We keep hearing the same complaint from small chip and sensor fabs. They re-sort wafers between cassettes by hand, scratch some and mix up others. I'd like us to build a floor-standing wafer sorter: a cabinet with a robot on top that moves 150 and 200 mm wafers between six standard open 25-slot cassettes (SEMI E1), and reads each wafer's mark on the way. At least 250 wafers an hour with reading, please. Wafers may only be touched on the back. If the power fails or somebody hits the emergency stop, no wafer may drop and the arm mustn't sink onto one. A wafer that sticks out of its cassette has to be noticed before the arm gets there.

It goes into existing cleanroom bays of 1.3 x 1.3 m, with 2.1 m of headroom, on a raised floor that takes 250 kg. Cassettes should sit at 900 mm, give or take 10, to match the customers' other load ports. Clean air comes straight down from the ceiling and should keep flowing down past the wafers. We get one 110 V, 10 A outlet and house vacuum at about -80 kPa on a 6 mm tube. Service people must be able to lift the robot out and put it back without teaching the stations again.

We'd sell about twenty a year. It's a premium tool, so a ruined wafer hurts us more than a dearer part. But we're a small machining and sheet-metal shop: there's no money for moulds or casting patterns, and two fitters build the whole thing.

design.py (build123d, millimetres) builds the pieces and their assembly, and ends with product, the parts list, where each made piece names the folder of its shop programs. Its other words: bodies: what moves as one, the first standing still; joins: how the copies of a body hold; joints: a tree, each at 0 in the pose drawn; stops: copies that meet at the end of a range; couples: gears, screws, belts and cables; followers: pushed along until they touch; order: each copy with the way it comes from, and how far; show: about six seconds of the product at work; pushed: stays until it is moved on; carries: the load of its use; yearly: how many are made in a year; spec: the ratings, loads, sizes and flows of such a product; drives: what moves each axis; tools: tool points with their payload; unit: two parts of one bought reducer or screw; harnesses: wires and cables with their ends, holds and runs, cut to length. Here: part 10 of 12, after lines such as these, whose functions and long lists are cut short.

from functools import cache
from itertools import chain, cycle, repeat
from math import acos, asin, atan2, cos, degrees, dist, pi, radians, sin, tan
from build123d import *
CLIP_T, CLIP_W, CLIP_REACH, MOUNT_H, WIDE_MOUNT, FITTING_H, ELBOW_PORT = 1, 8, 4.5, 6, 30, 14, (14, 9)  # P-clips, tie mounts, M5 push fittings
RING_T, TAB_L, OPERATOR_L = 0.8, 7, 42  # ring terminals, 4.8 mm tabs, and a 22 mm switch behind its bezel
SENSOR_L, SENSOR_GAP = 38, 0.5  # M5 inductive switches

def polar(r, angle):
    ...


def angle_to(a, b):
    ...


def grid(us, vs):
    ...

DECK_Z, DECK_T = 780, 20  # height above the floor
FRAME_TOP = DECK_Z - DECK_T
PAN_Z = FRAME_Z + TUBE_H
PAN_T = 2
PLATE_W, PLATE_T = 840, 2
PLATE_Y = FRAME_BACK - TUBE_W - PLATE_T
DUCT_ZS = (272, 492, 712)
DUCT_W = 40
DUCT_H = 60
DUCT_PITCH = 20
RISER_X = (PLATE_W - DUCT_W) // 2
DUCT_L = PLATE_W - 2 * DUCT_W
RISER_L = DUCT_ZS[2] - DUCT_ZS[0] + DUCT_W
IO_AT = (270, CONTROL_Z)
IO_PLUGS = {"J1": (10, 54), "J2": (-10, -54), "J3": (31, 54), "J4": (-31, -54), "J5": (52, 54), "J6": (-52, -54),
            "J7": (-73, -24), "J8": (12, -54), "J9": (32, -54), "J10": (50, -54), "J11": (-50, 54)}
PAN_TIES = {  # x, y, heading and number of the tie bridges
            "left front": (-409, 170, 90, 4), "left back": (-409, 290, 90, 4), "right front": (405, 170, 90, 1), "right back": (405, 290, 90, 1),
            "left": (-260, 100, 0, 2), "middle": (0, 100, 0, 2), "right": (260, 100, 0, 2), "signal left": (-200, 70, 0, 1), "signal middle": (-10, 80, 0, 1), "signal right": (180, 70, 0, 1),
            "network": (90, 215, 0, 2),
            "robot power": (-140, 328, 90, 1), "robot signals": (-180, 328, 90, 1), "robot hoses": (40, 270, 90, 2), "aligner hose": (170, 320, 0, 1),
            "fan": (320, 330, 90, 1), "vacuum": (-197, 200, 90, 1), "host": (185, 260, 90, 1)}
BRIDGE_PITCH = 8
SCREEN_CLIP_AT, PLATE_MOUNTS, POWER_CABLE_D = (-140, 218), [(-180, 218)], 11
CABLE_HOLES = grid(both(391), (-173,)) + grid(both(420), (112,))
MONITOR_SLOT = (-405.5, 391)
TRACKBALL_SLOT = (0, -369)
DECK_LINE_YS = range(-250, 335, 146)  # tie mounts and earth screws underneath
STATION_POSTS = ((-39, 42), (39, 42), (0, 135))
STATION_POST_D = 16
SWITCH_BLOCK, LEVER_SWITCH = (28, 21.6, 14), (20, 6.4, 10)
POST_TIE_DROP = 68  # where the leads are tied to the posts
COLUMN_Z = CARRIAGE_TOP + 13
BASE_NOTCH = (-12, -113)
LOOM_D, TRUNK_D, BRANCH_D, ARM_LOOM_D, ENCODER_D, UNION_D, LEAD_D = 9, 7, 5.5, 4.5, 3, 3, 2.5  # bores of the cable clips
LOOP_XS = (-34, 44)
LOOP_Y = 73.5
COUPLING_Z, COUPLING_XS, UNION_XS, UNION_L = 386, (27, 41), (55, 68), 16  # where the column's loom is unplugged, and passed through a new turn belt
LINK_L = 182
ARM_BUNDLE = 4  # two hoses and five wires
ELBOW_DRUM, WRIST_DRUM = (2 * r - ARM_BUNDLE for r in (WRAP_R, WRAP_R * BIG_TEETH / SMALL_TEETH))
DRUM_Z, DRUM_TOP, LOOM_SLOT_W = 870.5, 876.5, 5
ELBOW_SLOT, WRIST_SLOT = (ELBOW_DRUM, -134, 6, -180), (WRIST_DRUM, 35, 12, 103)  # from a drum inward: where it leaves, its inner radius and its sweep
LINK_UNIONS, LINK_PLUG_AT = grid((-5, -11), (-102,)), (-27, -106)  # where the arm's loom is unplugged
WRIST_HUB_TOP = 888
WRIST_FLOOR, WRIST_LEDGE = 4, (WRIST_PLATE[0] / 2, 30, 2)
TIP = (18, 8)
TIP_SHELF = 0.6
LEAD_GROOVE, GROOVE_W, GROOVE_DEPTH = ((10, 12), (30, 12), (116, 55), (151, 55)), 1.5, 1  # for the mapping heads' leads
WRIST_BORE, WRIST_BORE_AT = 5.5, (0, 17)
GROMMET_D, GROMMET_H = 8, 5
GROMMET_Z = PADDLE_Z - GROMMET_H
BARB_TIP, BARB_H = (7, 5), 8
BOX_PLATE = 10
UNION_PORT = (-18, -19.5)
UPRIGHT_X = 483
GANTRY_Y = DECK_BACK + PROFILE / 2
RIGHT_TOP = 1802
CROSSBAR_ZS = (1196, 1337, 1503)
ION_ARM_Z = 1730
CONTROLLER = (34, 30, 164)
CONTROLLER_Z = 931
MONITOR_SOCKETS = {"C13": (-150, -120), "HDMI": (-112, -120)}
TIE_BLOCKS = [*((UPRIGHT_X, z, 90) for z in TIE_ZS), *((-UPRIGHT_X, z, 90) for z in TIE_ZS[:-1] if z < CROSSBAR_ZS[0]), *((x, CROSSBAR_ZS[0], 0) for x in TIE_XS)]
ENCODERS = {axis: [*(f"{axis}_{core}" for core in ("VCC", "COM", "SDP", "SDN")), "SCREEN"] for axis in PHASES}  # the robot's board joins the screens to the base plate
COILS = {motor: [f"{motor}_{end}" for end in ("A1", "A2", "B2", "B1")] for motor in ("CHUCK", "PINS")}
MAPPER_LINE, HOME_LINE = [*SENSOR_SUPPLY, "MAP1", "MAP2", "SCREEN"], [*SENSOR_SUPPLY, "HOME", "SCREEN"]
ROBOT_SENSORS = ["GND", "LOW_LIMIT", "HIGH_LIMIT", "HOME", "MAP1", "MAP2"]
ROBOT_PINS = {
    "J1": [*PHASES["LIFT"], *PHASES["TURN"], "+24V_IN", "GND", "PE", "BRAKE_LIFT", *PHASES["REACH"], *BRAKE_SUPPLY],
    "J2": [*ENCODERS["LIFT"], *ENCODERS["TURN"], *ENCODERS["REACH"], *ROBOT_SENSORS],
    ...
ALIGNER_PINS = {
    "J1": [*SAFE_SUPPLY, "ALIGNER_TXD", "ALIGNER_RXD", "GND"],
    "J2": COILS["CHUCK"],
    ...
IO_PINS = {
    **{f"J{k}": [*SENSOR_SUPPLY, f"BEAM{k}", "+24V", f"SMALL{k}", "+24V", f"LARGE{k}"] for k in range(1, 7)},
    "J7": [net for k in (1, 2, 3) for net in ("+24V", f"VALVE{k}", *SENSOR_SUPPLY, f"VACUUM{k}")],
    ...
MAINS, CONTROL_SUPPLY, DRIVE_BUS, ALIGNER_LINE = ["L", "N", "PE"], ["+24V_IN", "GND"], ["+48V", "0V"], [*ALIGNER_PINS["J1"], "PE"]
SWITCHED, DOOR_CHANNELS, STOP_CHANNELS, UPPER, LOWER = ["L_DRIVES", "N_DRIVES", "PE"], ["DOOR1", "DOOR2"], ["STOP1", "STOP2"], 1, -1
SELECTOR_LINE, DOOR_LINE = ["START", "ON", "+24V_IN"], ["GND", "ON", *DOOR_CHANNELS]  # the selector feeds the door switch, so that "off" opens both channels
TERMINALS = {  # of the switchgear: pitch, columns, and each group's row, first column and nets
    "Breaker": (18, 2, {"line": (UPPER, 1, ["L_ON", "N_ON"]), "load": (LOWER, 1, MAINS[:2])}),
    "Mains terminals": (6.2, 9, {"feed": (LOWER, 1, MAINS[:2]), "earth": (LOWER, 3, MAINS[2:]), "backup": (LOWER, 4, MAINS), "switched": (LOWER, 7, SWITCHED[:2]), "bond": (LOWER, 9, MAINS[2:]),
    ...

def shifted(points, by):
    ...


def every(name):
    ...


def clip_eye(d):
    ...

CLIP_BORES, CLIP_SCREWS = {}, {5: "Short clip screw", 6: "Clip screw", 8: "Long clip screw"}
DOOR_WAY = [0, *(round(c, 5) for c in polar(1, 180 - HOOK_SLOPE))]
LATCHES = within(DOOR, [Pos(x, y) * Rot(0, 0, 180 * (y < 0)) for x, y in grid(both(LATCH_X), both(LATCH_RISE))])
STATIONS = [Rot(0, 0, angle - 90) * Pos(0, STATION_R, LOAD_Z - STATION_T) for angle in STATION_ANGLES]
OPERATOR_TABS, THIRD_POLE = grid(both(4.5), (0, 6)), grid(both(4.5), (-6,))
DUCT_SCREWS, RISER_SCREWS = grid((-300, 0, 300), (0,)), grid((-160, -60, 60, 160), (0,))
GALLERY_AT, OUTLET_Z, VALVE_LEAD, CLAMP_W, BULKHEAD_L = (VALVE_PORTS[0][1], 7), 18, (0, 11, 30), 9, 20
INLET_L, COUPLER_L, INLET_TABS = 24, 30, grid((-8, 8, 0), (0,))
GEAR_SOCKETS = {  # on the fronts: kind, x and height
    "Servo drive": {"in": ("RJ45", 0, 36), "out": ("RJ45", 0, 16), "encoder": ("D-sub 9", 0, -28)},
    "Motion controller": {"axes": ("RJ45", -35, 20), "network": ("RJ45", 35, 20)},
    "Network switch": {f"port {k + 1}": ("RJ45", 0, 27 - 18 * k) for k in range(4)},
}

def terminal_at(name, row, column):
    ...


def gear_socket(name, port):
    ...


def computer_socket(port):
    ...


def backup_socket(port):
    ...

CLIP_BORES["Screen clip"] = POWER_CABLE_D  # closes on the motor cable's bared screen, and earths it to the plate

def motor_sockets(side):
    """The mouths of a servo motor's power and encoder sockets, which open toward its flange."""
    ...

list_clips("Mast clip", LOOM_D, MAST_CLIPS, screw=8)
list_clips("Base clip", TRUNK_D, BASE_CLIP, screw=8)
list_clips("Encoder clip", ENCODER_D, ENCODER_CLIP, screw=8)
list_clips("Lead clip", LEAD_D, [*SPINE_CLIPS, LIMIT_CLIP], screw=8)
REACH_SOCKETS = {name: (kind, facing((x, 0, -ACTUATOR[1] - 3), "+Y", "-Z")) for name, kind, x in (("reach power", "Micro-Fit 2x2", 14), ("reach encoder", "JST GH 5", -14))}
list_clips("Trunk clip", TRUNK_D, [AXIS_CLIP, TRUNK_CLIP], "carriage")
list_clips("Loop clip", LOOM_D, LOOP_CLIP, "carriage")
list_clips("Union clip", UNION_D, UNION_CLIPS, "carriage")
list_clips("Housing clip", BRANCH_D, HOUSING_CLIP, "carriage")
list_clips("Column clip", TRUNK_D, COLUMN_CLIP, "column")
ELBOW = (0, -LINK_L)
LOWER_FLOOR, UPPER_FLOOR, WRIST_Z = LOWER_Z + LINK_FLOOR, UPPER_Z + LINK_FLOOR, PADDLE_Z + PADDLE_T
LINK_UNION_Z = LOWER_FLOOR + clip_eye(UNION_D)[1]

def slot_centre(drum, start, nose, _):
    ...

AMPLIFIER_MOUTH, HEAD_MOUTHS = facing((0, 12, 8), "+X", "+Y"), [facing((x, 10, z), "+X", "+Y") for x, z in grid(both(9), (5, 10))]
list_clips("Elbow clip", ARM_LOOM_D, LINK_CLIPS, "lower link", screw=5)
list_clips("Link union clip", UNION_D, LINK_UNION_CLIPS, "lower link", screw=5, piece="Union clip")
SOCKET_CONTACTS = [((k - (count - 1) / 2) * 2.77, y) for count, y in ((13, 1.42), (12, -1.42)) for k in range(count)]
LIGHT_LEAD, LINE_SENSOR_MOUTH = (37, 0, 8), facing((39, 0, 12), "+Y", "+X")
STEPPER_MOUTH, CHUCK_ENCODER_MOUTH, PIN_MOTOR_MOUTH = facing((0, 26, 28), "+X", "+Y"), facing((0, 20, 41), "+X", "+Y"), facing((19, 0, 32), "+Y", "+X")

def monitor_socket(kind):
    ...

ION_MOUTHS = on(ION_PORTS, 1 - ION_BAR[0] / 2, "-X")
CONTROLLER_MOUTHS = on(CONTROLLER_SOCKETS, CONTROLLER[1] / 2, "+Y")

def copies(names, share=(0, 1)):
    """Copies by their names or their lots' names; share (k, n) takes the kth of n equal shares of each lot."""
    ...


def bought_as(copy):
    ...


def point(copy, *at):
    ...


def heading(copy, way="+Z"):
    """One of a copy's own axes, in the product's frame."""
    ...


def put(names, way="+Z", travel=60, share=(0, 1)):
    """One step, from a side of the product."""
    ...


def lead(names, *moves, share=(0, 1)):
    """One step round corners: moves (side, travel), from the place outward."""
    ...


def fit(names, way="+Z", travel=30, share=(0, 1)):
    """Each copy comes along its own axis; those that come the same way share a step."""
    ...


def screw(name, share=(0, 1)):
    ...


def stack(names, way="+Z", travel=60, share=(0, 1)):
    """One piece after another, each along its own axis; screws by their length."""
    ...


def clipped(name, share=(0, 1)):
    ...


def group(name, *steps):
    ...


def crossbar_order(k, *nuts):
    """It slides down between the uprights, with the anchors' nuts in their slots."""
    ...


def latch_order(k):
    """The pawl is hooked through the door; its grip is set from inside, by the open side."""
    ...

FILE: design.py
GANTRY_ORDER = [
    *put("Left upright, Right upright", "+Y"), *put("Gusset slot nut, Tower slot nut, Controller slot nut", travel=RIGHT_TOP - DECK_Z), *stack("Upright screw, Gusset, Gusset foot screw, Gusset screw"),
    *crossbar_order(0, "Reader arm slot nut"), *crossbar_order(1, "Monitor slot nut"), *crossbar_order(2), *put("End cap-1, End cap-2"), *fit("Tie block"),
    *group("reader", put("Reader arm"), fit("Reader slot nut", "+X", 120), fit("End cap-3, End cap-4"), stack("Reader hanger, Reader hanger screw", "-Z"),
           stack("Reader, Reader screw", "-Y"), stack("Reader plug, Reader spacer")),
    *put("@reader", "+Y", 250), *screw("Reader arm screw"), *stack("Monitor bracket, Monitor bracket screw", "-Y"),
    *group("monitor", put("Monitor, Monitor screen"), stack("Monitor plate, Monitor screw", "+Y")), *put("@monitor", "-Y", 100), *put("Monitor tilt nut-2, Monitor tilt nut-4", travel=300), *put("Monitor tilt nut-1, Monitor tilt nut-3", travel=300), *screw("Monitor tilt screw"),
    *stack("Ioniser arm, Ioniser arm screw"), *stack("Ioniser hanger, Ioniser hanger screw", "-Z"), *put("Ioniser bar, Ioniser window", "-Z"), *screw("Ioniser bar screw"),
    *put("Ioniser controller, Controller rocker", "+X"), *stack("Controller screw, Tower bracket, Tower bracket screw", "+X"), *fit("Controller plug, Purge fitting"),
    *put("Tower nut-1"), *put("Tower pole, Green tower lamp, Amber tower lamp, Red tower lamp, Tower cap"), *fit("Tower nut-2")]
CLOSING_ORDER = [
    *fit("Back panel"), *fit("Panel earth washer", share=(2, 3)), *screw("Panel screw", (2, 3)), *clipped("Panel tie mount"), *put("Trackball, Trackball left keys, Trackball right keys, Trackball ball"), *put("Earth jack", travel=40),
    *lead("Wire duct lid-1, Wire duct lid-2", ("-Y", 170), ("+X", 900)),
    *(step for lid, side in (("Wire duct lid-3", "+X"), ("Riser duct lid-1", "-X"), ("Riser duct lid-2", "+X")) for step in lead(lid, ("-Y", 170), ("-Z", 20), (side, 900))),
    *lead("Mains cover", ("-Y", 170), ("-X", 900)), *screw("Mains cover screw"),
    *group("door", put("Door"), put("Door hook", "+Y"), fit("Door earth tab")), *put("@door", DOOR_WAY), *(step for k in range(len(LATCHES)) for step in latch_order(k + 1)),
    *fit("Side panel"), *(step for k in range(2) for step in stack("Panel earth washer, Panel screw", share=(k, 3))), *fit("Rating plate"), *put("Vacuum wand, Wand nose, Wand bail", "+X", 200)]

# ================================================================ wiring and hoses
PHASE_COLOURS, PAIR_COLOURS, SENSOR_COLOURS, COIL_COLOURS, EARTH = "red white black green-yellow", "red black blue white screen", "brown blue black white grey", "black green blue red", "green-yellow"
ENCODER_CABLE, THIN_HOSE, ARM_HOSE = ("2x2x0.08 twisted screened robot cable", ENCODER_D), ("PU hose 3x2", 3), ("PU hose 2x1.2", 2)
MAPPER_CABLE, HOME_CABLE = ("4x0.08 screened robot cable", 2.2), ("3x0.08 screened robot cable", 2.2)
CUT_LENGTHS = {  # free lengths from each end or hold to the next, in the order of the runs
    "Robot loom": (45, 70, 150, 100, 110, 145, 286, 100, 42, 80, 80, 42, 37, 40, 47), "Lift power": (145,), "Lift encoder": (45, 170), "Low limit lead": (40, 80),
    "High limit lead": (50, 95, 125, 125, 125, 75), "Mapping lead 1": (19, 38, 48, 72), "Mapping lead 2": (19, 38, 48, 107), "Mapping lead 3": (19, 38, 48, 107),
    "Mapping lead 4": (19, 38, 48, 72), "Chuck motor leads": (115, 65, 65, 135, 65), "Pin motor leads": (75,), "Line sensor lead": (105,), "Light bar lead": (175,),
    "Lamp leads": (115, 75, 45, 38, 37), "Aligner inlet": (90, 36, 55, 29), "Chuck hose": (56,), "Mains above": (75, 72, 269),
    "Mains to the supplies": (84, 20, 40, 72, 80, 53, 176, 80, 80), "Mains below": (146, 60, 89, 88, 82), "Switched mains": (72, 40, 68, 233, 72), "Frame earth": (147,),
    "Deck earth": (242,), "Door earth": (300,), "Drive bus": (60, 20, 260, 40, 40, 40, 123, 56, 56),
    "Control wiring": (75, 220, 70, 20, 574, 20, 60, 20, 85, 20, 85, 85, 20, 85, 105, 85, 85, 53, 62, 63, 64, 70, 65, 70, 65, 70, 70, 634, 60, 60, 80, 20, 20, 60, 60, 40, 20, 85, 106, 85, 85, 72, 72, 65, 65, 65, 55, 55, 55),
    "Axis link 1": (90,), "Axis link 2": (90,), "Axis link 3": (90,), "Controller link": (85,), "Valve loom": (206, 20, 42, 65, 21, 17, 65, 20, 16, 65, 21),
    "Robot power": (460, 119, 24, 41, 80, 60, 120, 56, 56, 200, 73, 138), "Robot signals": (485, 325, 305, 280, 120, 129), "Aligner cable": (95, 140, 321, 473),
    "Station 1": (170, 80, 65, 150, 147, 140, 101, 245), "Station 2": (170, 80, 65, 150, 147, 140, 321, 802), "Station 3": (170, 80, 65, 150, 147, 147, 147, 140, 101, 229),
    "Station 4": (170, 80, 65, 150, 147, 147, 147, 140, 321, 786), "Station 5": (170, 80, 65, 300, 160, 147, 147, 147, 140, 101, 215),
    "Station 6": (170, 80, 65, 300, 160, 147, 147, 147, 140, 321, 771), "Console": (80, 175, 147, 147, 147, 147, 140, 321, 508),
    "Door switch lead": (180, 147, 147, 147, 147, 140, 321, 492), "Trackball lead": (135, 120, 115, 115, 147, 147, 147, 147, 140, 321, 255, 121, 185), "Wrist strap lead": (440,),
    "Fan lead": (55, 203), "Backup cord": (140, 121, 250, 101, 24, 379), "Computer cord": (135, 261, 261, 200), "Tool network": (410, 340), "Host network": (120, 315),
    "Monitor cord": (230, 141, 115, 111, 111, 175, 255, 321, 250, 121, 165), "Monitor picture": (280, 141, 115, 111, 111, 185, 255, 321, 250, 121, 175, 261, 261, 185),
    "Ioniser lead 1": (395, 111, 111, 111, 111, 105), "Ioniser lead 2": (410, 111, 111, 111, 111, 125), "Ioniser cable": (775, 141, 141, 180, 34, 116, 249, 68),
    "Tower lead": (495, 111, 111, 111, 111, 275, 141, 141, 195, 34, 172), "Reader network": (335, 91, 105, 111, 111, 111, 275, 141, 141, 240, 300, 320),
    "Reader supply": (350, 91, 110, 111, 111, 111, 275, 141, 141, 215, 34, 324), "House vacuum": (34,), "Manifold feed": (185, 280), "Robot hose 1": (115, 250),
    "Robot hose 2": (120, 245), "Aligner hose": (170, 150, 105, 125, 105, 390, 120), "Column loom": (45, 38, 40, 47, 125, 332, 34, 39, 270, 45, 28, 29),
    "Arm loom": (39, 32, 31, 115, 259, 36, 70, 70, 65, 45),
    "Pin switch lead": (150,), "Backup signal": (125, 195, 200, 140), "Backup off loop": (191, 158, 125, 147, 147, 147, 147, 85, 80, 100, 225, 125, 185),
}


def end(copy, by, at=(0, 0, 0), out="+Z", row=None, **more):
    """A wire's end on a copy, in that copy's own frame."""
    return {"on": copy, "by": by, "at": point(copy, *at), "out": heading(copy, out), **({"row": heading(copy, row)} if row else {}), **more}


def plug(copy, by, mouth, **more):
    frame = Plane(mouth)
    return end(copy, by, frame.origin, frame.z_dir, frame.x_dir, **more)


def on_board(name, *refs, **more):
    return {ref: {"board": name + "-1", "ref": ref, **more} for ref in refs}


def clips(names, **more):
    return {copy: {"by": copy, "at": point(copy, 0, *clip_eye(CLIP_BORES[copy.rsplit("-", 1)[0]])), "along": heading(copy, "+X"), **more} for copy in copies(names)}


def ties(names, d, aside=0):
    """A bundle of diameter d on tie mounts, beside others."""
    return {copy: {"tie": copy, "at": point(copy, 0, aside, MOUNT_H + d / 2), "along": heading(copy, "+X")} for copy in copies(names)}


def pins_from(first, count):
    name, number = first.rsplit(".", 1)
    return [(name, int(number) + k) for k in range(count)]


def wires(a, b, nets, size, colours, amps=0.05):
    """Single wires, from the pins a and b onward."""
    return [[net, "%s.%d" % here, "%s.%d" % there, f"{size} {colour}", 0 if net in ("PE", "SCREEN") else amps]
            for net, here, there, colour in zip(nets, pins_from(a, len(nets)), pins_from(b, len(nets)), cycle(colours.split()))]


def multicore(kind, a, b, nets, colours, amps=0.05):
    cores = [[net, here.rsplit(".", 1)[1], there.rsplit(".", 1)[1], colour.strip(), load] for net, here, there, colour, load in wires(a, b, nets, "", colours, amps)]
    return line(kind, a.rsplit(".", 1)[0], b.rsplit(".", 1)[0], cores=cores)


def line(kind, a, b, **more):
    """A hose or a ready-made cable."""
    return {"kind": kind[0], "d": kind[1], "from": a, "to": b, **more}


def harness(name, after, ends, runs, holds=(), wires=(), cables=()):
    lengths = chain(CUT_LENGTHS.get(name, ()), repeat(0))
    runs = [run if isinstance(run, dict) else {"via": run} for run in runs]
    runs = [{**run, "via": [item for stop in run["via"][:-1] for item in ([stop, next(lengths)] if isinstance(stop, str) else [list(stop)])] + run["via"][-1:]} for run in runs]
    return {"name": name, "after": after, "ends": ends, "holds": dict(holds), "runs": runs, "wires": list(wires), "cables": list(cables)}


def fitting(copy, **more):
    return end(copy, "fitting", (0, 0, FITTING_H), **more)


def elbow_fitting(copy, **more):
    return end(copy, "fitting", (ELBOW_PORT[0], 0, ELBOW_PORT[1]), "+X", **more)


def ring(copy, out):
    """Under a screw's head or a nut."""
    return end(copy, "ring " + bought_as(copy).split()[1][:2], (0, 0, -RING_T), out, "+Z")


def switch_lead(copy, **more):
    return end(copy, "lead", (0, 0, SENSOR_L), row="+X", pitch=0.9, **more)


def in_aligner(*points):
    return [point("Aligner cover-1", *at) for at in points]


def mapping_lead(k):
    """Potted in the groove under its paddle, then up through the wrist block's window to a plug of its own."""
    head, paddle, side = f"Mapping head-{k + 1}", f"Paddle-{k // 2 + 1}", (-1, 1)[k % 2]
    inner, bend, outer, tip = (Vector(*point(paddle, x, side * y, GROOVE_DEPTH / 2)) for x, y in ((12, LEAD_GROOVE[0][1]), *LEAD_GROOVE[1:]))
    potting = {f"potting {n + 1}": {"by": "glue", "on": paddle, "at": list(a + (b - a) * share), "along": list((b - a).normalized())}
               for n, (a, b, share) in enumerate(((tip, outer, 0.6), (outer, bend, 0.25), (outer, bend, 0.75)))}
    mouth = HEAD_MOUTHS[(2, 3, 1, 0)[k]]
    x, level = mouth.position.X, WRIST_Z + WRIST_FLOOR + (2 if inner.Y < 0 else 14)
    way = ["head", "potting 1", outer, "potting 2", "potting 3", bend, inner, [x, inner.Y, WRIST_Z + 2], [x, inner.Y - 3, level], [x, -26, level], "amplifier"]
    return harness(f"Mapping lead {k + 1}", f"Channel strip-{k // 2 + 1}",
                   {"head": end(head, "lead", (-TIP[0] / 2, 0, GROOVE_DEPTH / 2 - TIP_SHELF), "-X", "+Y", pitch=0.35), "amplifier": plug("Mapping amplifier-1", "JST SH 2", mouth, after=HAND_FITTED, keyed="marked sleeve")},
                   [{"via": way, "dressed": True}], potting, cables=[multicore(("2x0.03 sensor lead", 0.7), "head.1", "amplifier.1", [f"HEAD{k + 1}_A", f"HEAD{k + 1}_K"], "red black", 0.01)])


def unions(name, side, **more):
    return {f"{name.lower()} {k}": end(f"{name}-{k}", "fitting", (0, 0, side * UNION_L / 2), (0, 0, side), **more) for k in (1, 2)}


def coupling(side, other, **more):
    """The upper (1) or lower (-1) halves of the two plug pairs and the two hose unions on the loom plate."""
    return {**{name: {"on": "Loom plate-1", "by": kind, "at": [x, LOOP_Y, COUPLING_Z], "out": [0, 0, side], "row": [1, 0, 0], "mates": f"{other}.{name}", **more}
               for name, kind, x in zip(("power", "signals"), ("Micro-Fit 2x2", "Micro-Fit 2x5"), COUPLING_XS)}, **unions("Hose union", side, **more)}


def link_coupling(side, other, **more):
    """The shoulder's (1) or the elbow's (-1) halves of the plug pair and the two hose unions in the lower link."""
    return {"link plug": {"on": "Lower link-1", "by": "PicoBlade 5", "at": [*LINK_PLUG_AT, LINK_UNION_Z], "out": [0, side, 0], "row": [1, 0, 0], "mates": other + ".link plug", "fitted_in_place": True, **more},
            **unions("Link union", side, **more)}


def reach_lines(power, encoder, mapper):
    """Wires and screened cables between the coupling and these pins."""
    return (wires(power, "power.1", ROBOT_PINS["J3"][4:], "AWG22 PTFE flex", PHASE_COLOURS, 1.4),
            [multicore(ENCODER_CABLE, encoder, "signals.1", ENCODERS["REACH"], PAIR_COLOURS), multicore(MAPPER_CABLE, mapper, "signals.6", MAPPER_LINE, "brown blue black white screen")])


def in_slot(axis, slot, turn, z=DRUM_Z + ARM_BUNDLE / 2):
    """The arm loom's place in a drum's slot, so many degrees in."""
    _, start, nose, _ = slot
    return [round(c, 2) for c in Vector(*axis, z) + Vector(slot_centre(*slot)) + Vector(polar(nose + ARM_BUNDLE / 2, start + turn))]


def potted(copy, axis, slot, turn, skew):
    """Silicone beds the loom in a drum's slot, behind the last of its wrap; the clip and the grommet beyond take any pull."""
    return {"by": "glue", "on": copy, "at": in_slot(axis, slot, turn), "along": [*polar(1, slot[1] + turn + 90 + skew), 0]}


def on_drum(axis, drum, angles):
    return [[*at, DRUM_Z + ARM_BUNDLE / 2] for at in shifted([polar((drum + ARM_BUNDLE) / 2, angle) for angle in angles], axis)]


ELBOW_Y, BOARD_FITTED, HAND_FITTED = -LINK_L, every("Robot board screw")[-1], "Amplifier screw-2"
BRACKET_FITTED, LINK_FITTED = every("Loom bracket screw")[-1], every("Bridge screw")[-1]
BASE_WIRES, BASE_CABLES = reach_lines("J3.5", "J4.6", "J4.11")
COLUMN_WIRES, COLUMN_CABLES = reach_lines("reach power.1", "reach encoder.1", "link plug.1")
UPPER_COUPLING, LOWER_COUPLING = coupling(1, "Column loom"), coupling(-1, "Robot loom", after=BRACKET_FITTED, fitted_in_place=True)
INNER_COUPLING, OUTER_COUPLING = link_coupling(1, "Arm loom", after=LINK_FITTED), link_coupling(-1, "Column loom")
ROBOT_HARNESSES = [
    harness("Robot loom", "Loom mast screw-2",
            {**on_board("Robot board", "J3", "J4", fitted_in_place=True, after=BOARD_FITTED), "home": switch_lead("Turn limit switch-1"), **UPPER_COUPLING,
             "turn power": plug("Turn motor-1", "Micro-Fit 2x2", motor_sockets(-1)[0], keyed="marked sleeve"), "turn encoder": plug("Turn motor-1", "JST GH 5", motor_sockets(-1)[1]),
             **{f"port {k}": fitting(f"Base fitting-{k}") for k in (1, 2)}},
            [["J3", "Base clip-1"], ["J4", "Base clip-1"], ["Base clip-1", [-22, 74, 283], "Mast clip-1"], ["port 1", "Mast clip-1"], ["port 2", "Mast clip-1"],
             {"via": ["Mast clip-1", "Mast clip-2", [LOOP_XS[0], LOOP_Y, 565], [sum(LOOP_XS) / 2, LOOP_Y, 604], [LOOP_XS[1], LOOP_Y, 565], "Loop clip-1"], "cover": "braid"},
             ["Loop clip-1", [29, 55, 381], "Housing clip-1"], ["Housing clip-1", "turn power"], ["Housing clip-1", "turn encoder"], ["Housing clip-1", [22, 58, 430], [12, 73, 439], "home"],
             *(["Loop clip-1", name] for name in UPPER_COUPLING)],
            clips("Base clip, Mast clip, Loop clip, Housing clip"),
            [*wires("J3.1", "turn power.1", ROBOT_PINS["J3"][:4], "AWG22 PTFE flex", PHASE_COLOURS, 1.4), *BASE_WIRES],
            [multicore(ENCODER_CABLE, "J4.1", "turn encoder.1", ENCODERS["TURN"], PAIR_COLOURS), *BASE_CABLES, multicore(HOME_CABLE, "J4.16", "home.1", HOME_LINE, "brown blue black screen"),
             *(line(THIN_HOSE, f"port {k}", f"hose union {k}") for k in (1, 2))]),
    harness("Column loom", every("Column clip screw")[0],  # it hangs on the reach motor, and is threaded as the robot grows round it; its lines lie loose, so that each spreads its twist from clip to clip
            {**LOWER_COUPLING, **{name: plug("Reach motor-1", *mouth) for name, mouth in REACH_SOCKETS.items()}, **INNER_COUPLING},
            [*([name, "Trunk clip-2"] for name in LOWER_COUPLING), ["Trunk clip-2", [22, 36, 301], "Trunk clip-1", [0, 0, COLUMN_Z], "Column clip-1"],
             *(["Column clip-1", name] for name in REACH_SOCKETS),
             ["Column clip-1", [0, 0, 690], [0, 1, 822], [0, -13, 837], [-1, -32, 835], "Elbow clip-1"], *(["Elbow clip-1", name] for name in INNER_COUPLING)],
            {**clips("Trunk clip", after=BRACKET_FITTED), **clips("Column clip, Elbow clip-1")},
            COLUMN_WIRES, [*COLUMN_CABLES, *(line(ARM_HOSE, f"hose union {k}", f"link union {k}") for k in (1, 2))]),
    harness("Arm loom", LINK_FITTED,  # it lies still in the elbow's post and in the hand, and only rolls from drum to drum above the upper belt
            {**OUTER_COUPLING, **{f"barb {k}": end(f"Hose barb-{k}", "fitting", (0, *BARB_TIP), "+Y", after=HAND_FITTED) for k in (1, 2)},
             "mapper": plug("Mapping amplifier-1", "JST GH 4", AMPLIFIER_MOUTH, after=HAND_FITTED, fitted_in_place=True), "earth": {**ring("Hand earth screw-1", "-X"), "after": HAND_FITTED, "fitted_in_place": True}},
            [*([name, "Elbow clip-2"] for name in OUTER_COUPLING),
             ["Elbow clip-2", [0, ELBOW_Y + 14, LOWER_FLOOR + 2.5], [0, ELBOW_Y - 2, 825], in_slot(ELBOW, ELBOW_SLOT, -180, 862), in_slot(ELBOW, ELBOW_SLOT, -140, 872), "spool"],
             ["spool", *on_drum(ELBOW, ELBOW_DRUM, range(-130, 0, 25)), *on_drum((0, 0), WRIST_DRUM, (-5, 15, 35)), "hub"],
             ["hub", [*WRIST_BORE_AT, WRIST_HUB_TOP - 4], "grommet"],
             *(["grommet", [side * 2, 6, 916], [side * 2, -8, 917], [side * 10, -18, 915], f"barb {k}"] for k, side in ((1, 1), (2, -1))), ["grommet", [0, 4, 919], "mapper"],
             ["grommet", [-5, 16, 913], [-13, 22, 913], "earth"]],
            {**clips("Elbow clip-2"), "spool": potted("Elbow spool-1", ELBOW, ELBOW_SLOT, -70, 10), "hub": potted("Wrist hub-1", (0, 0), WRIST_SLOT, 50, -6),
             "grommet": {"by": "Wrist grommet-1", "at": [*WRIST_BORE_AT, GROMMET_Z + GROMMET_H / 2], "along": [0, 0, 1]}},
            [*wires("link plug.1", "mapper.1", MAPPER_LINE[:4], "AWG28 PTFE flex", SENSOR_COLOURS), *wires("link plug.5", "earth.1", MAPPER_LINE[4:], "AWG28 PTFE flex", "green")],  # the last drains static charge from the hand
            [line(ARM_HOSE, f"link union {k}", f"barb {k}") for k in (1, 2)]),
    harness("Lift power", BOARD_FITTED, {**on_board("Robot board", "J5"), "motor": plug("Lift motor-1", "Micro-Fit 2x3", motor_sockets(1)[0])},
            [{"via": ["J5", [-30, 35, 262], [-28, 58, 282], "motor"], "cover": "sleeve"}],
            wires=wires("J5.1", "motor.1", ROBOT_PINS["J5"][:4], "AWG20", PHASE_COLOURS, 2.8) + wires("J5.5", "motor.5", ROBOT_PINS["J5"][4:], "AWG24", "yellow", 0.25)),
    harness("Lift encoder", BOARD_FITTED, {**on_board("Robot board", "J6"), "motor": plug("Lift motor-1", "JST GH 5", motor_sockets(1)[1])},
            [["J6", "Encoder clip-1", [-35, 47, 270], [-33, 58, 292], [-44, 47, 345], "motor"]], clips("Encoder clip"), cables=[multicore(ENCODER_CABLE, "J6.1", "motor.1", ENCODERS["LIFT"], PAIR_COLOURS)]),
    harness("Low limit lead", BOARD_FITTED, {**on_board("Robot board", "J7", fitted_in_place=True, keyed="marked sleeve"), "low": switch_lead("Lift limit switch-1")},
            [["J7", "Lead clip-5", [BASE_NOTCH[0] - 2, -106, 282], [-28, -104, 301], "low"]], clips("Lead clip-5"), wires("J7.1", "low.1", ROBOT_PINS["J7"], "AWG28 PTFE", SENSOR_COLOURS)),
    harness("High limit lead", BOARD_FITTED, {**on_board("Robot board", "J8", fitted_in_place=True, keyed="marked sleeve"), "high": switch_lead("Lift limit switch-2")},
            [["J8", "Lead clip-5", [BASE_NOTCH[0], -105, 282], *every("Lead clip")[:4], [-32, -103, 750], "high"]], clips("Lead clip"), wires("J8.1", "high.1", ROBOT_PINS["J8"], "AWG28 PTFE", SENSOR_COLOURS)),
    *map(mapping_lead, range(4)),
]
BASE_PLUGGED, ALIGNER_WIRED = "Aligner earth screw-1", "Aligner socket screw-2"  # cable and hoses go onto the base plate while it lies on the bench
ALIGNER_HARNESSES = [
    harness("Chuck motor leads", ALIGNER_WIRED, {**on_board("Aligner board", "J2", "J4"), "coils": plug("Chuck motor-1", "JST PH 4", STEPPER_MOUTH), "encoder": plug("Chuck motor-1", "JST GH 5", CHUCK_ENCODER_MOUTH)},
            [["J2", "Aligner tie mount-2", "Aligner tie mount-1", "coils"], ["J4", "Aligner tie mount-2"], ["Aligner tie mount-1", "encoder"]],
            ties("Aligner tie mount-1, Aligner tie mount-2", 5), wires("J2.1", "coils.1", COILS["CHUCK"], "AWG24", COIL_COLOURS, 1),
            [multicore(("5x0.08 screened cable", 3), "J4.1", "encoder.1", ALIGNER_PINS["J4"], SENSOR_COLOURS)]),
    harness("Pin motor leads", ALIGNER_WIRED, {**on_board("Aligner board", "J3"), "coils": plug("Pin actuator-1", "JST PH 4", PIN_MOTOR_MOUTH)},
            [{"via": ["J3", "coils"], "cover": "twisted"}], wires=wires("J3.1", "coils.1", COILS["PINS"], "AWG26", COIL_COLOURS, 0.6)),
    harness("Line sensor lead", ALIGNER_WIRED, {**on_board("Aligner board", "J5"), "sensor": plug("Line sensor-1", "JST GH 5", LINE_SENSOR_MOUTH)},
            [{"via": ["J5", *in_aligner((131, 10, 125)), "sensor"], "cover": "twisted"}], wires=wires("J5.1", "sensor.1", ALIGNER_PINS["J5"][:5], "AWG28", SENSOR_COLOURS, 0.1)),
    harness("Light bar lead", ALIGNER_WIRED, {**on_board("Aligner board", "J7", fitted_in_place=True), "light": end("Light bar-1", "lead", LIGHT_LEAD, "+X", "+Y", pitch=1.2)},
            [{"via": ["J7", *in_aligner((139, 3, 135), (137, 0, 160), (137, 0, 192)), "light"], "cover": "twisted"}], wires=wires("J7.1", "light.1", ALIGNER_PINS["J7"], "AWG28", "red black", 0.1)),
    harness("Lamp leads", ALIGNER_WIRED, {**on_board("Aligner board", "J6"), **{lamp: end(lamp, "lead", (0, 0, -9), "-Z", "+X", pitch=1.2) for lamp in every("Aligner lamp")}},
            [["J6", "Aligner tie mount-4", "Aligner tie mount-3"], *(["Aligner tie mount-3", lamp] for lamp in every("Aligner lamp"))], ties("Aligner tie mount-3, Aligner tie mount-4", 3),
            [wire for k, lamp in enumerate(every("Aligner lamp")) for wire in wires(f"J6.{2 * k + 1}", lamp + ".1", ALIGNER_PINS["J6"][2 * k:2 * k + 2], "AWG28", "red black", 0.01)]),
    harness("Pin switch lead", ALIGNER_WIRED, {**on_board("Aligner board", "J8"), "switch": switch_lead("Pin limit switch-1")},
            [{"via": ["J8", *in_aligner((60, 40, 72)), "switch"], "cover": "twisted"}], wires=wires("J8.1", "switch.1", ALIGNER_PINS["J8"], "AWG28 PTFE", SENSOR_COLOURS)),
    harness("Aligner inlet", ALIGNER_WIRED,
            {**on_board("Aligner board", "J1"), "earth": ring("Aligner earth screw-1", "+Y"), "below": end("Aligner inlet-1", "solder", (0, 0, -BOX_PLATE - 3), "-Z", "+X", pitch=1),
             "cups": end("Aligner socket-1", "solder", (*SOCKET_CONTACTS[3], -10), "-Z", pins={str(k): point("Aligner socket-1", *SOCKET_CONTACTS[k - 1], -10) for k in (1, 2, 3, 7)})},
            [{"via": ["below", *in_aligner((45, 0, 70)), "fork"], "cover": "sleeve"}, ["fork", "J1"], ["fork", "cups"], ["cups", "earth"]],
            {"fork": {"at": in_aligner((90, 12, 78))[0], "along": heading("Aligner cover-1", "+X")}},
            [*wires("J1.1", "below.1", ALIGNER_PINS["J1"], "AWG24", SENSOR_COLOURS, 0.8), *wires("below.6", "cups.1", ["PE"], "AWG22", EARTH), *wires("cups.1", "earth.1", ["PE"], "AWG22", EARTH),
             *(wire for core, pin, colour in ((3, 3, "black"), (4, 2, "white"), (5, 7, "grey")) for wire in wires(f"below.{core}", f"cups.{pin}", [ALIGNER_LINE[core - 1]], "AWG28", colour))]),
    harness("Chuck hose", ALIGNER_WIRED, {"union": end("Union body-1", "fitting", (0, *UNION_PORT), "-Y"), "port": elbow_fitting("Aligner fitting-1", after=BASE_PLUGGED)},
            [["union", "port"]], cables=[line(THIN_HOSE, "union", "port")]),
]


# ================================================================ wiring of the cabinet, deck and gantry
UP, LANES = [0, 0, 1], grid((-9, 0, 9), (12, 20, 28, 36, 44))  # across a duct, and out from the plate
MAINS_COLOURS, DC_COLOURS, CORE_COLOURS = f"black white {EARTH}", "blue white", "white brown green yellow grey pink blue red black violet"
PATCH, CORD, VACUUM_HOSE = ("slim Cat6 patch cable", 3.6), ("black mains cord 3x0.75", 7), ("PU hose 6x4", 6)
JACKET_LEAD = 24  # from a cable's last tie to its jacket's end
ON_BENCH, IN_PLACE = "Vacuum filter-1", "Earth jack-1"  # the last copies before the plate, and before the whole machine, is wired


def on_plate(x, z, depth):
    return [x, PLATE_Y - depth, z]


def gear_end(name):
    """A socket or a group of terminals of the switchgear, named by its copy and itself."""
    unit, rest = name.split("-")
    number, part = rest.split(" ", 1)
    if part in GEAR_SOCKETS.get(unit, ()):
        return plug(f"{unit}-{number}", *gear_socket(unit, part), keyed="marked sleeve")
    pitch, _, groups = TERMINALS[unit]
    row, first, nets = groups[part]
    return end(f"{unit}-{number}", "ferrule", terminal_at(unit, row, first + (len(nets) - 1) / 2), (0, row, 0), "+X", pitch=pitch)

def links(size, colours, amps, *pairs):
    """Wires from each pair's first group of terminals to its second."""
    return [wire for a, b in pairs for wire in wires(a + ".1", b if "." in b else b + ".1", TERMINALS[a.split("-")[0]][2][a.split("-")[1].split(" ", 1)[1]][2], size, colours, amps)]


def tabs(copy, points, level):
    middle = [sum(cs) / len(points) for cs in zip(*points)]
    return end(copy, "spade 4.8", (*middle, level), "-Z", pins={str(k + 1): point(copy, *at, level) for k, at in enumerate(points)})


def pan_ties(names, d, bridge=0):
    holds = {}
    for name in names.split(", "):
        *at, turn, count = PAN_TIES[name]
        at, = shifted([polar((bridge - (count - 1) / 2) * BRIDGE_PITCH, turn + 90)], at)
        holds[name + " tie"] = {"tie": "Floor pan-1", "at": [*map(round, at), PAN_Z + PAN_T + d / 2], "along": [*map(round, polar(1, turn)), 0]}
    return holds


def deck_ties(side, first, *bundle):
    """From one of the mounts under the deck's left or right side to the back."""
    count = len(DECK_LINE_YS)
    return ties(", ".join(every("Deck tie mount")[count * (side > 0):][first:count]), *bundle)


def upright_ties(side, top, bottom, *bundle):
    """Down behind the left or right upright, between two heights."""
    return ties(", ".join(tie for tie, (x, z, _) in zip(every("Tie block"), TIE_BLOCKS) if x == side * UPRIGHT_X and bottom < z < top), *bundle)


def crossbar_ties(side, *bundle):
    return ties(", ".join(tie for tie, (x, _, turn) in zip(every("Tie block"), TIE_BLOCKS) if not turn and side * x > 0), *bundle)


def gland(copy):
    return {copy: {"by": copy, "at": point(copy, 0, 0, 15), "along": heading(copy)}}


def riser_ties(side, lowest, *bundle):
    """At the top of the left or right riser, and at one of its lower mounts."""
    count = len(RISER_SCREWS)
    return ties(", ".join(every("Riser tie mount")[count * (side > 0) + k] for k in (count - 1, lowest)), *bundle)


def duct_entry(at):
    """Where a lead from a point joins the ducts, and the mouth that it comes in by: a riser's end, or the nearest slot."""
    x, _, z = at
    slot = round(x / RISER_X) * RISER_X if abs(x) > DUCT_L / 2 else round(x / DUCT_PITCH) * DUCT_PITCH
    if duct_at(*at):
        return (slot, z), (slot, z)
    level = min(DUCT_ZS, key=lambda duct_z: abs(duct_z - z))
    return (slot, level), (slot + round((x - slot) / 8, 1) * (abs(slot) < RISER_X), level + (DUCT_W / 2 + 2) * (1 if z > level else -1))


def duct_way(a, b, entries):
    """From one place in the ducts to another, by the nearer riser, with the entries that it passes."""
    x = RISER_X if a[0] + b[0] > 0 else -RISER_X
    corners = [a, b] if a[1] == b[1] else [a, (x, a[1]), (x, b[1]), b]
    passed = (at for p, q in zip(corners, corners[1:]) for at in sorted({p, q, *entries}, key=lambda at: dist(p, at)) if dist(p, at) + dist(at, q) < dist(p, q) + 0.01)
    return list(dict.fromkeys(passed))


def branches(start, ways, holds):
    """Runs from a stop along ways that begin alike, with a breakout wherever they part."""
    via = [start]
    while len(ways) > 1 and all(way[0] == ways[0][0] for way in ways):
        via, ways = [*via, ways[0][0]], [way[1:] for way in ways]
    if len(ways) == 1:
        return [via + ways[0]]
    *via, (x, y, z) = via
    name, before = f"breakout {len(holds) + 1}", holds[start]["at"] if len(via) == 1 else via[-1]
    holds[name] = {"at": [x + DUCT_PITCH / 2 * (1 if before[0] >= x else -1), y, z], "along": [1, 0, 0]} if duct_at(x, y, z) else {"at": [x, y, z], "along": UP}
    firsts = dict.fromkeys(way[0] for way in ways)
    return [[*via, name], *(run for first in firsts for run in branches(name, [way for way in ways if way[0] == first], holds))]


def stretches(run):
    stops = [k for k, stop in enumerate(run) if isinstance(stop, str)]
    return [run[a:b + 1] for a, b in zip(stops, stops[1:])]


def duct_at(x, y, z):
    if 0 < PLATE_Y - y < DUCT_H and abs(x) < PLATE_W / 2 and abs(z - DUCT_ZS[1]) < RISER_L / 2:
        return f"Riser duct-{1 + (x > 0)}" if abs(x) > DUCT_L / 2 else next((f"Wire duct-{k + 1}" for k, level in enumerate(DUCT_ZS) if abs(z - level) < DUCT_W / 2), None)


def dressed(run, places):
    """A run that is led along the ducts is bent by hand; it names the duct that most of it lies in."""
    corners = [Vector(*places.get(stop, stop)) for stop in run]
    ducts = [duct_at(*(a + (b - a).normalized() * step)) for a, b in zip(corners, corners[1:]) for step in range(0, round((b - a).length), 5)]
    kinds = [duct[:-1] for duct in ducts if duct]
    most = max(filter(None, ducts), key=lambda duct: (kinds.count(duct[:-1]), ducts.count(duct)), default=None)
    inside = most and not run[0].startswith("Deck") and (all(ducts) or kinds.count(most[:-1]) > 0.6 * len(ducts))
    return {"via": run, **({"dressed": True} if most and "tie mount" not in run[-1] else {}), **({"in": most} if inside else {})}


def holds_of(ways):
    return {key: hold for way in ways for stop in way if isinstance(stop, dict) for key, hold in stop.items()}


def stops_of(way):
    return [stop for item in way for stop in (item if isinstance(item, dict) else [item if isinstance(item, str) else tuple(item)])]


def joined(parts):
    """Outside the ducts, a branch is one run through all its ties."""
    runs = []
    for part in parts:
        if runs and runs[-1].keys() == part.keys() == {"via"}:
            runs[-1] = {"via": runs[-1]["via"] + part["via"][1:]}
        else:
            runs.append(part)
    return runs


def ducted(name, after, lane, wires=(), cables=(), ends=(), ways=(), runs=()):
    """A harness that is laid in the ducts. Each way leads to them from an end, by holds and points; other ends go straight in."""
    used = [stop.rsplit(".", 1)[0] for wire in wires for stop in wire[1:3]] + [cable[side] for cable in cables for side in ("from", "to")]
    ends = {stop: dict(ends).get(stop) or (on_board("Interface board", stop, fitted_in_place=True, keyed="marked sleeve")[stop] if stop in IO_PLUGS else gear_end(stop)) for stop in used}
    holds, ways, runs = holds_of((*ways, *runs)), list(map(stops_of, ways)), list(map(stops_of, runs))
    ways += [[stop] for stop in ends if not any(stop in way for way in ways + runs)]
    places = {key: item.get("at") or on_plate(*shifted([IO_PLUGS.get(key, (0, 0))], IO_AT)[0], 0) for key, item in (ends | holds).items()}
    entries, mouths = zip(*(duct_entry(places.get(way[-1], way[-1])) for way in ways))
    across, depth = LANES[lane]

    def laid(*points):
        return [tuple(on_plate(x + across * (abs(x) == RISER_X), z + across * (z in DUCT_ZS), depth)) for x, z in points]

    mouths = [laid(mouth) * bool(wires and mouth != entry) for entry, mouth in zip(entries, mouths)]  # jacketed cables find their own curve
    onward = [[*ways[0][1:], *mouths[0], *laid(*(at for at in duct_way(entries[0], entry, entries) if at[1] in DUCT_ZS)), *mouth, *way[::-1]] for way, entry, mouth in zip(ways, entries, mouths)]
    places.update({key: hold["at"] for key, hold in holds.items()})
    tree = [run for branch in branches(ways[0][0], onward[1:], holds) for run in joined(dressed(stretch, places) for stretch in stretches(branch))]
    return harness(name, after, ends, runs + tree, holds, wires, cables)


def strung(name, kind, a, b, *way, **more):
    """One hose or ready-made cable, by holds and points."""
    return harness(name, IN_PLACE, {"a": a, "b": b}, [["a", *stops_of(way), "b"]], holds_of([way]), cables=[line(kind, "a", "b", **more)])


def patch(name, a, b):
    return harness(name, ON_BENCH, {"a": gear_end(a), "b": gear_end(b)}, [["a", "b"]], cables=[line(PATCH, "a", "b")])


def station_harness(k):
    """The beam sensor's lead and those of both switches go down the rear post and through the nearest hole in the deck."""
    plate, ref, side, row = f"Station plate-{k + 1}", f"J{k + 1}", (1, -1)[k % 2], k // 2
    n, off = int(side > 0), STATION_POST_D / 2 + 3
    post = {"post": {"tie": f"Station post-{3 * k + 3}", "at": point(plate, 0, STATION_POSTS[2][1] - off, -POST_TIE_DROP), "along": UP}}
    hole = min(CABLE_HOLES, key=lambda at: dist(at, post["post"]["at"][:2]))
    (x, y), = shifted([polar(7, angle_to(hole, post["post"]["at"]))], hole)
    beside = {}
    if row == 2:  # the front stations' leads are tied to the nearest post of the next one
        beside["next post"] = {"tie": f"Station post-{3 * (k - 2) + n + 1}", "at": point(f"Station plate-{k - 1}", *shifted([STATION_POSTS[n]], (0, off))[0], -POST_TIE_DROP), "along": UP}
    switches = {size: end(f"Cassette switch-{2 * k + n + 1}", "solder", (-4, 0, -LEVER_SWITCH[2] - 3.5), "-Z", "+X", pitch=8) for n, size in enumerate(("small", "large"))}
    return ducted(f"Station {k + 1}", IN_PLACE, 7 + 5 * side + row, cables=[
        multicore(("3x0.14 sensor lead", 3), "beam.1", ref + ".1", IO_PINS[ref][:3], SENSOR_COLOURS),
        *(multicore(("2x0.14 lead", 2.6), size + ".1", f"{ref}.{pin + 1}", IO_PINS[ref][pin:pin + 2], "brown black") for size, pin in zip(switches, (3, 5)))],
        ends={"beam": end(f"Beam sensor-{k + 1}", "lead", (-13, 0, -5), "-X", "+Y", pitch=0.9), **switches},
        ways=[[post, beside, (x, y, DECK_Z - DECK_T / 2), deck_ties(side, (3, 1, 1)[row], 6, side * (6 * row - 11)), riser_ties(side, side + 1, 6, side * (5.5 * row - 10))]],
        runs=[["beam", point(plate, -side * 24, 45, -48), "post"], *([size, "post"] for size in switches)])


def stripped(name, lane, kind, nets, size, colours, lots, unit, *way, ways=()):
    """From a unit by holds and points; the jacket ends behind the last hold, and the cores go on in the ducts.
    lots: the first core, the number of cores, where they go, and their amps."""
    *_, (last, hold) = way[-1].items()
    through_gland = "gland" in last
    onward = Vector(*heading(last, "-Z" if through_gland else "+X"))
    jacket = {"by": "strip", "at": list(Vector(*hold["at"]) + onward * (JACKET_LEAD + 10 * through_gland)), "along": list(-onward)}
    then = [on_plate(*jacket["at"][::2], LANES[lane][1])] * through_gland
    cores = [[net, str(k + 1), str(k + 1), EARTH if net == "PE" else colour] for k, (net, colour) in enumerate(zip(nets, cycle(colours.split())))]
    tails = [wire for first, count, to, amps in lots for wire in wires(f"jacket.{first}", to, nets[first - 1:][:count], size, " ".join(core[3] for core in cores[first - 1:]), amps)]
    return ducted(name, IN_PLACE, lane, tails, [line(kind, "unit", "jacket", cores=[[*core, tail[4]] for core, tail in zip(cores, tails)])],
                  {"jacket": jacket, "unit": unit}, [["jacket", *then], *ways], [["unit", *way, "jacket"]])


def robot_way(name, d):
    """From under the robot to its tie on the floor pan."""
    x = PAN_TIES[name][0]
    return (x + 140, x + 195, 164), (x + 60, 105, 160), (x + 15, 170, 154), pan_ties(name, d)


def robot_signals():
    """Each encoder has a screened pair cable from hood to hood, which stays out of the ducts; the sensors' cable shares the robot's plug."""
    way, (x, z) = [*robot_way("robot signals", 10), ties("Plate tie mount", 10)], PLATE_MOUNTS[0]
    ends = {**on_board("Robot board", "J2"), "sensors": gear_end("Motion controller-1 sensors"), **{axis: gear_end(drive + " encoder") for axis, drive in zip(ENCODERS, DRIVES)}}
    return harness("Robot signals", IN_PLACE, ends,
                   [{"via": ["J2", *stops_of(way[:-1])], "cover": "braid"}, *(["robot signals tie", on_plate(ends[axis]["at"][0] / 2 + x / 2, z + 10, 95), axis] for axis in ENCODERS),
                    ["robot signals tie", "Plate tie mount-1"],
                    {"via": ["Plate tie mount-1", on_plate(x, DUCT_ZS[0] - 16, 14), on_plate(x + DUCT_PITCH, DUCT_ZS[0] + 18, 36), "sensors"], "dressed": True}], holds_of([way]),
                   cables=[*(multicore(("2x2x0.14 twisted screened cable", 4), f"J2.{5 * k + 1}", axis + ".1", nets, PAIR_COLOURS, 0.1) for k, (axis, nets) in enumerate(ENCODERS.items())),
                           multicore(("6x0.14 cable", 4), "J2.16", "sensors.1", ROBOT_SENSORS, CORE_COLOURS, 0.01)])


def monitor_cable(name, kind, socket_kind, aside, source, *bridges, **more):
    """Behind the gantry, over the deck's back edge, through its slot and down the left riser."""
    x, y = MONITOR_SLOT[0] + aside, MONITOR_SLOT[1]
    return strung(name, kind, plug("Monitor-1", *monitor_socket(socket_kind)), source, (MONITOR_SOCKETS[socket_kind][0] - 35, 560, 1232),
                  crossbar_ties(-1, kind[1], aside), upright_ties(-1, CROSSBAR_ZS[0], DECK_Z, kind[1], aside),
                  (aside - 440, 565, 815), ties("Monitor tie mount", kind[1], -aside), (x, y, DECK_Z - 5), riser_ties(-1, 0, kind[1], 7 - aside), *bridges, **more)


def ioniser_lead(k):
    """Out of the bar's side, in a bow to the back of the upright, and down to the controller."""
    kind, (x, y, z) = ("grey 8x0.08 modular cable", 5), point("Ioniser bar-1", *ION_MOUTHS[k].position)
    a, b = (plug(unit, "RJ45", mouths[k], fitted_in_place=True, keyed="marked sleeve") for unit, mouths in (("Ioniser bar-1", ION_MOUTHS), ("Ioniser controller-1", CONTROLLER_MOUTHS)))
    return strung(f"Ioniser lead {k + 1}", kind, a, b, (x - 65, y + 50, z - 3), (x - 25, GANTRY_Y - 30, z), (x + 25, GANTRY_Y + 32, z - 40),
                  upright_ties(1, ION_ARM_Z, CONTROLLER_Z + CONTROLLER[2], kind[1], -7 - kind[1] * k), amps=0.3)


def round_plug_end(copy, unit, pins):
    return {**end(copy, f"M12 {pins}", (0, 0, 38)), "on": unit, "drawn": copy, "keyed": "marked sleeve"}


def reader_way(k, aside):
    """Over the lowest crossbar, down behind the right upright and the back panel, and in by a gland."""
    return [(225 + aside, 470, 1236), (240 + aside, 565, 1228), crossbar_ties(1, 6, aside), upright_ties(1, CROSSBAR_ZS[0], DECK_Z, 6, 8 + aside),
            ties("Panel tie mount", 6, 8.5 + aside), gland(f"Cable gland-{k}")]


def computer_plug(port):
    return plug("Computer-1", *computer_socket(port), keyed="marked sleeve")


def backup_plug(port):
    return plug("Backup supply-1", *backup_socket(port))


POWER_WIRE, CONTROL_WIRE, THIN_CORE, DRIVES = "1.5 mm2", "0.5 mm2", "0.25 mm2", every("Servo drive")
PLATE_HARNESSES = [
    ducted("Mains above", ON_BENCH, 8, [
        *wires("isolator.3", "Breaker-1 line.1", ["L_ON", "N_ON"], POWER_WIRE, MAINS_COLOURS, 10), *wires("inlet.1", "isolator.1", ["L_IN", "N_IN"], POWER_WIRE, MAINS_COLOURS, 10),
        *wires("inlet.3", "stud.1", ["PE"], POWER_WIRE, EARTH)],
        ends={"inlet": tabs("Mains inlet-1", INLET_TABS, -INLET_L), "isolator": tabs("Isolator-1", OPERATOR_TABS, -OPERATOR_L), "stud": ring("Earth ring nut-1", "+Y")},
        ways=[["isolator", on_plate(-280, 630, 75)]], runs=[["inlet", "isolator"], ["inlet", "stud"]]),
    ducted("Mains to the supplies", ON_BENCH, 7, links(POWER_WIRE, MAINS_COLOURS, 5, ("Mains terminals-1 contactor", "Contactor-1 line"), ("Mains terminals-1 drives", "Drive supply-1 in"))
           + links(POWER_WIRE, MAINS_COLOURS, 1.3, ("Mains terminals-1 control", "Control supply-1 in"))),
    ducted("Mains below", ON_BENCH, 1, [*wires("stud.1", "Mains terminals-1 earth.1", ["PE"], POWER_WIRE, EARTH), *links(POWER_WIRE, MAINS_COLOURS, 10, ("Breaker-1 load", "Mains terminals-1 feed"))],
           ends={"stud": ring("Earth ring nut-3", "-Y")}),
    ducted("Switched mains", ON_BENCH, 11, [*links(POWER_WIRE, MAINS_COLOURS, 5, ("Mains terminals-1 switched", "Contactor-1 load")), *links(POWER_WIRE, EARTH, 0, ("Mains terminals-1 bond", "Control terminals-1 bond"))]),
    *(ducted(f"{name} earth", after, 5, wires("stud.1", "screw.1", ["PE"], POWER_WIRE, EARTH), ends={"stud": ring(f"Earth ring nut-{k}", "+Y"), "screw": ring(f"{name} earth screw-1", "-Y")}, ways=[["stud"], ["screw", *way]])
      for name, after, k, *way in (("Frame", "Frame earth screw-1", 4, on_plate(-268, 741, 8)), ("Deck", IN_PLACE, 2, on_plate(-331, 741, 155), on_plate(-340, 742, 45)))),
    ducted("Drive bus", ON_BENCH, 3, links(POWER_WIRE, "red black", 3.5, *((f"Drive supply-1 out {k}", f"Servo drive-{k} bus") for k in (3, 2, 1)))),
    ducted("Control wiring", ON_BENCH, 7, [
        *links(CONTROL_WIRE, DC_COLOURS, 0.4, ("Contactor-1 coil", "Safety relay-1 coil"), ("Control terminals-1 relay", "Safety relay-1 supply"), ("Control terminals-1 switch", "Network switch-1 supply"),
               ("Control terminals-1 controller", "Motion controller-1 supply"), ("Control terminals-1 drives", "Servo drive-3 logic"),
               ("Servo drive-3 logic", "Servo drive-2 logic"), ("Servo drive-2 logic", "Servo drive-1 logic")),
        *links(CONTROL_WIRE, "yellow", 0.05, ("Control terminals-1 stop", "Safety relay-1 stop"), ("Control terminals-1 start", "Contactor-1 start"), ("Contactor-1 reset", "Safety relay-1 reset"),
               ("Safety relay-1 torque off", "Servo drive-3 logic.3"), ("Safety relay-1 run", "Servo drive-3 logic.4")),
        *links(CONTROL_WIRE, DC_COLOURS, 0.25, ("Safety relay-1 brake", "Control terminals-1 brake")),
        *links(CONTROL_WIRE, DC_COLOURS, 1.2, ("Safety relay-1 tools", "Control terminals-1 tools")),
        *links(POWER_WIRE, DC_COLOURS, 5, ("Control supply-1 out", "Control terminals-1 feed")), *links("AWG22", DC_COLOURS, 1.5, ("Control terminals-1 board", "J11.1")),
        *links("AWG22", "grey violet white", 0.01, ("Control terminals-1 serial", "Motion controller-1 aligner"), ("Motion controller-1 board", "J11.3"), ("Safety relay-1 state", "J11.6"))]),
    patch("Axis link 1", "Motion controller-1 axes", "Servo drive-3 in"), patch("Axis link 2", "Servo drive-3 out", "Servo drive-2 in"), patch("Axis link 3", "Servo drive-2 out", "Servo drive-1 in"),
    patch("Controller link", "Motion controller-1 network", "Network switch-1 port 1"),
    ducted("Valve loom", ON_BENCH, 2, [wire for k in range(3) for to, first, count, amps in ((f"valve {k + 1}.1", 5 * k, 2, 0.1), (f"gauge {k + 1}.1", 5 * k + 2, 3, 0.02))
                                       for wire in wires(f"J7.{first + 1}", to, IO_PINS["J7"][first:][:count], "AWG26", SENSOR_COLOURS, amps)],
           ends={**{f"valve {k}": end(f"Vacuum valve-{k}", "lead", VALVE_LEAD, "+Y", "+X", pitch=2) for k in (1, 2, 3)}, **{f"gauge {k}": end(f"Vacuum switch-{k}", "lead", (0, 0, 30), row="+X", pitch=1.4) for k in (1, 2, 3)}}),
]
CABINET_HARNESSES = [
    stripped("Robot power", 10, ("14x0.5 screened cable", POWER_CABLE_D), ROBOT_PINS["J1"], CONTROL_WIRE, CORE_COLOURS, (
        (1, 3, "Servo drive-1 motor.1", 2.8), (4, 3, "Servo drive-2 motor.1", 1.4), (7, 3, "Control terminals-1 robot.1", 0.6), (10, 1, "Servo drive-1 motor.4", 0.01), (11, 3, "Servo drive-3 motor.1", 1.4),
        (14, 1, "Control terminals-1 lift brake.1", 0.25)),
        on_board("Robot board", "J1")["J1"], *robot_way("robot power", POWER_CABLE_D), clips("Screen clip")),
    robot_signals(),
    ducted("Aligner cable", IN_PLACE, 2, cables=[multicore(("6x0.25 cable", 5), "aligner.1", "Control terminals-1 aligner.1", ALIGNER_LINE, f"{SENSOR_COLOURS} {EARTH}", 0.8)],
           ends={"aligner": end("Aligner inlet-1", "M8 6", (0, 0, 4), after=BASE_PLUGGED)}, ways=[["aligner", ties("Deck tie mount-14", 5, -2), riser_ties(1, 0, 5, 6)]]),
    *map(station_harness, range(len(STATIONS))),
    ducted("Console", IN_PLACE, 10, [*wires("stop.1", "Control terminals-1 console.1", DOOR_CHANNELS + STOP_CHANNELS, "AWG22", "yellow orange"), *wires("start.1", "Control terminals-1 console.5", SELECTOR_LINE, "AWG22", "violet grey blue")],
           ends={"stop": tabs("Stop switch-1", OPERATOR_TABS, -OPERATOR_L), "start": tabs("Selector switch-1", OPERATOR_TABS[:3], -OPERATOR_L)},
           ways=[[deck_ties(-1, 0, 5, -7), riser_ties(-1, 0, 5, -7)]], runs=[["stop", "Deck tie mount-1"], ["start", (-416, -320, 725), "Deck tie mount-1"]]),
    ducted("Door switch lead", IN_PLACE, 1, cables=[multicore(("4x0.25 sensor lead", 4.5), "door.1", "Control terminals-1 door.1", DOOR_LINE, "blue brown black white")],
           ends={"door": end("Door switch-1", "lead", (0, 0, 50), row="+X", pitch=1.2)}, ways=[["door", deck_ties(1, 0, 4.5, 6.5), riser_ties(1, 0, 4.5, 10.5)]]),
    strung("Trackball lead", ("grey USB cable", 3), end("Trackball-1", "lead", (0, 0, 4), (0, 0.6, -0.8)), computer_plug("trackball"), (*shifted([(8, 3)], TRACKBALL_SLOT)[0], FRAME_TOP),
           ties("Deck tie mount-11, Deck tie mount-12, Deck tie mount-13", 3), deck_ties(1, 0, 3, 11), riser_ties(1, 0, 3, 13.5), pan_ties("right back, right front", 3), amps=0.1),
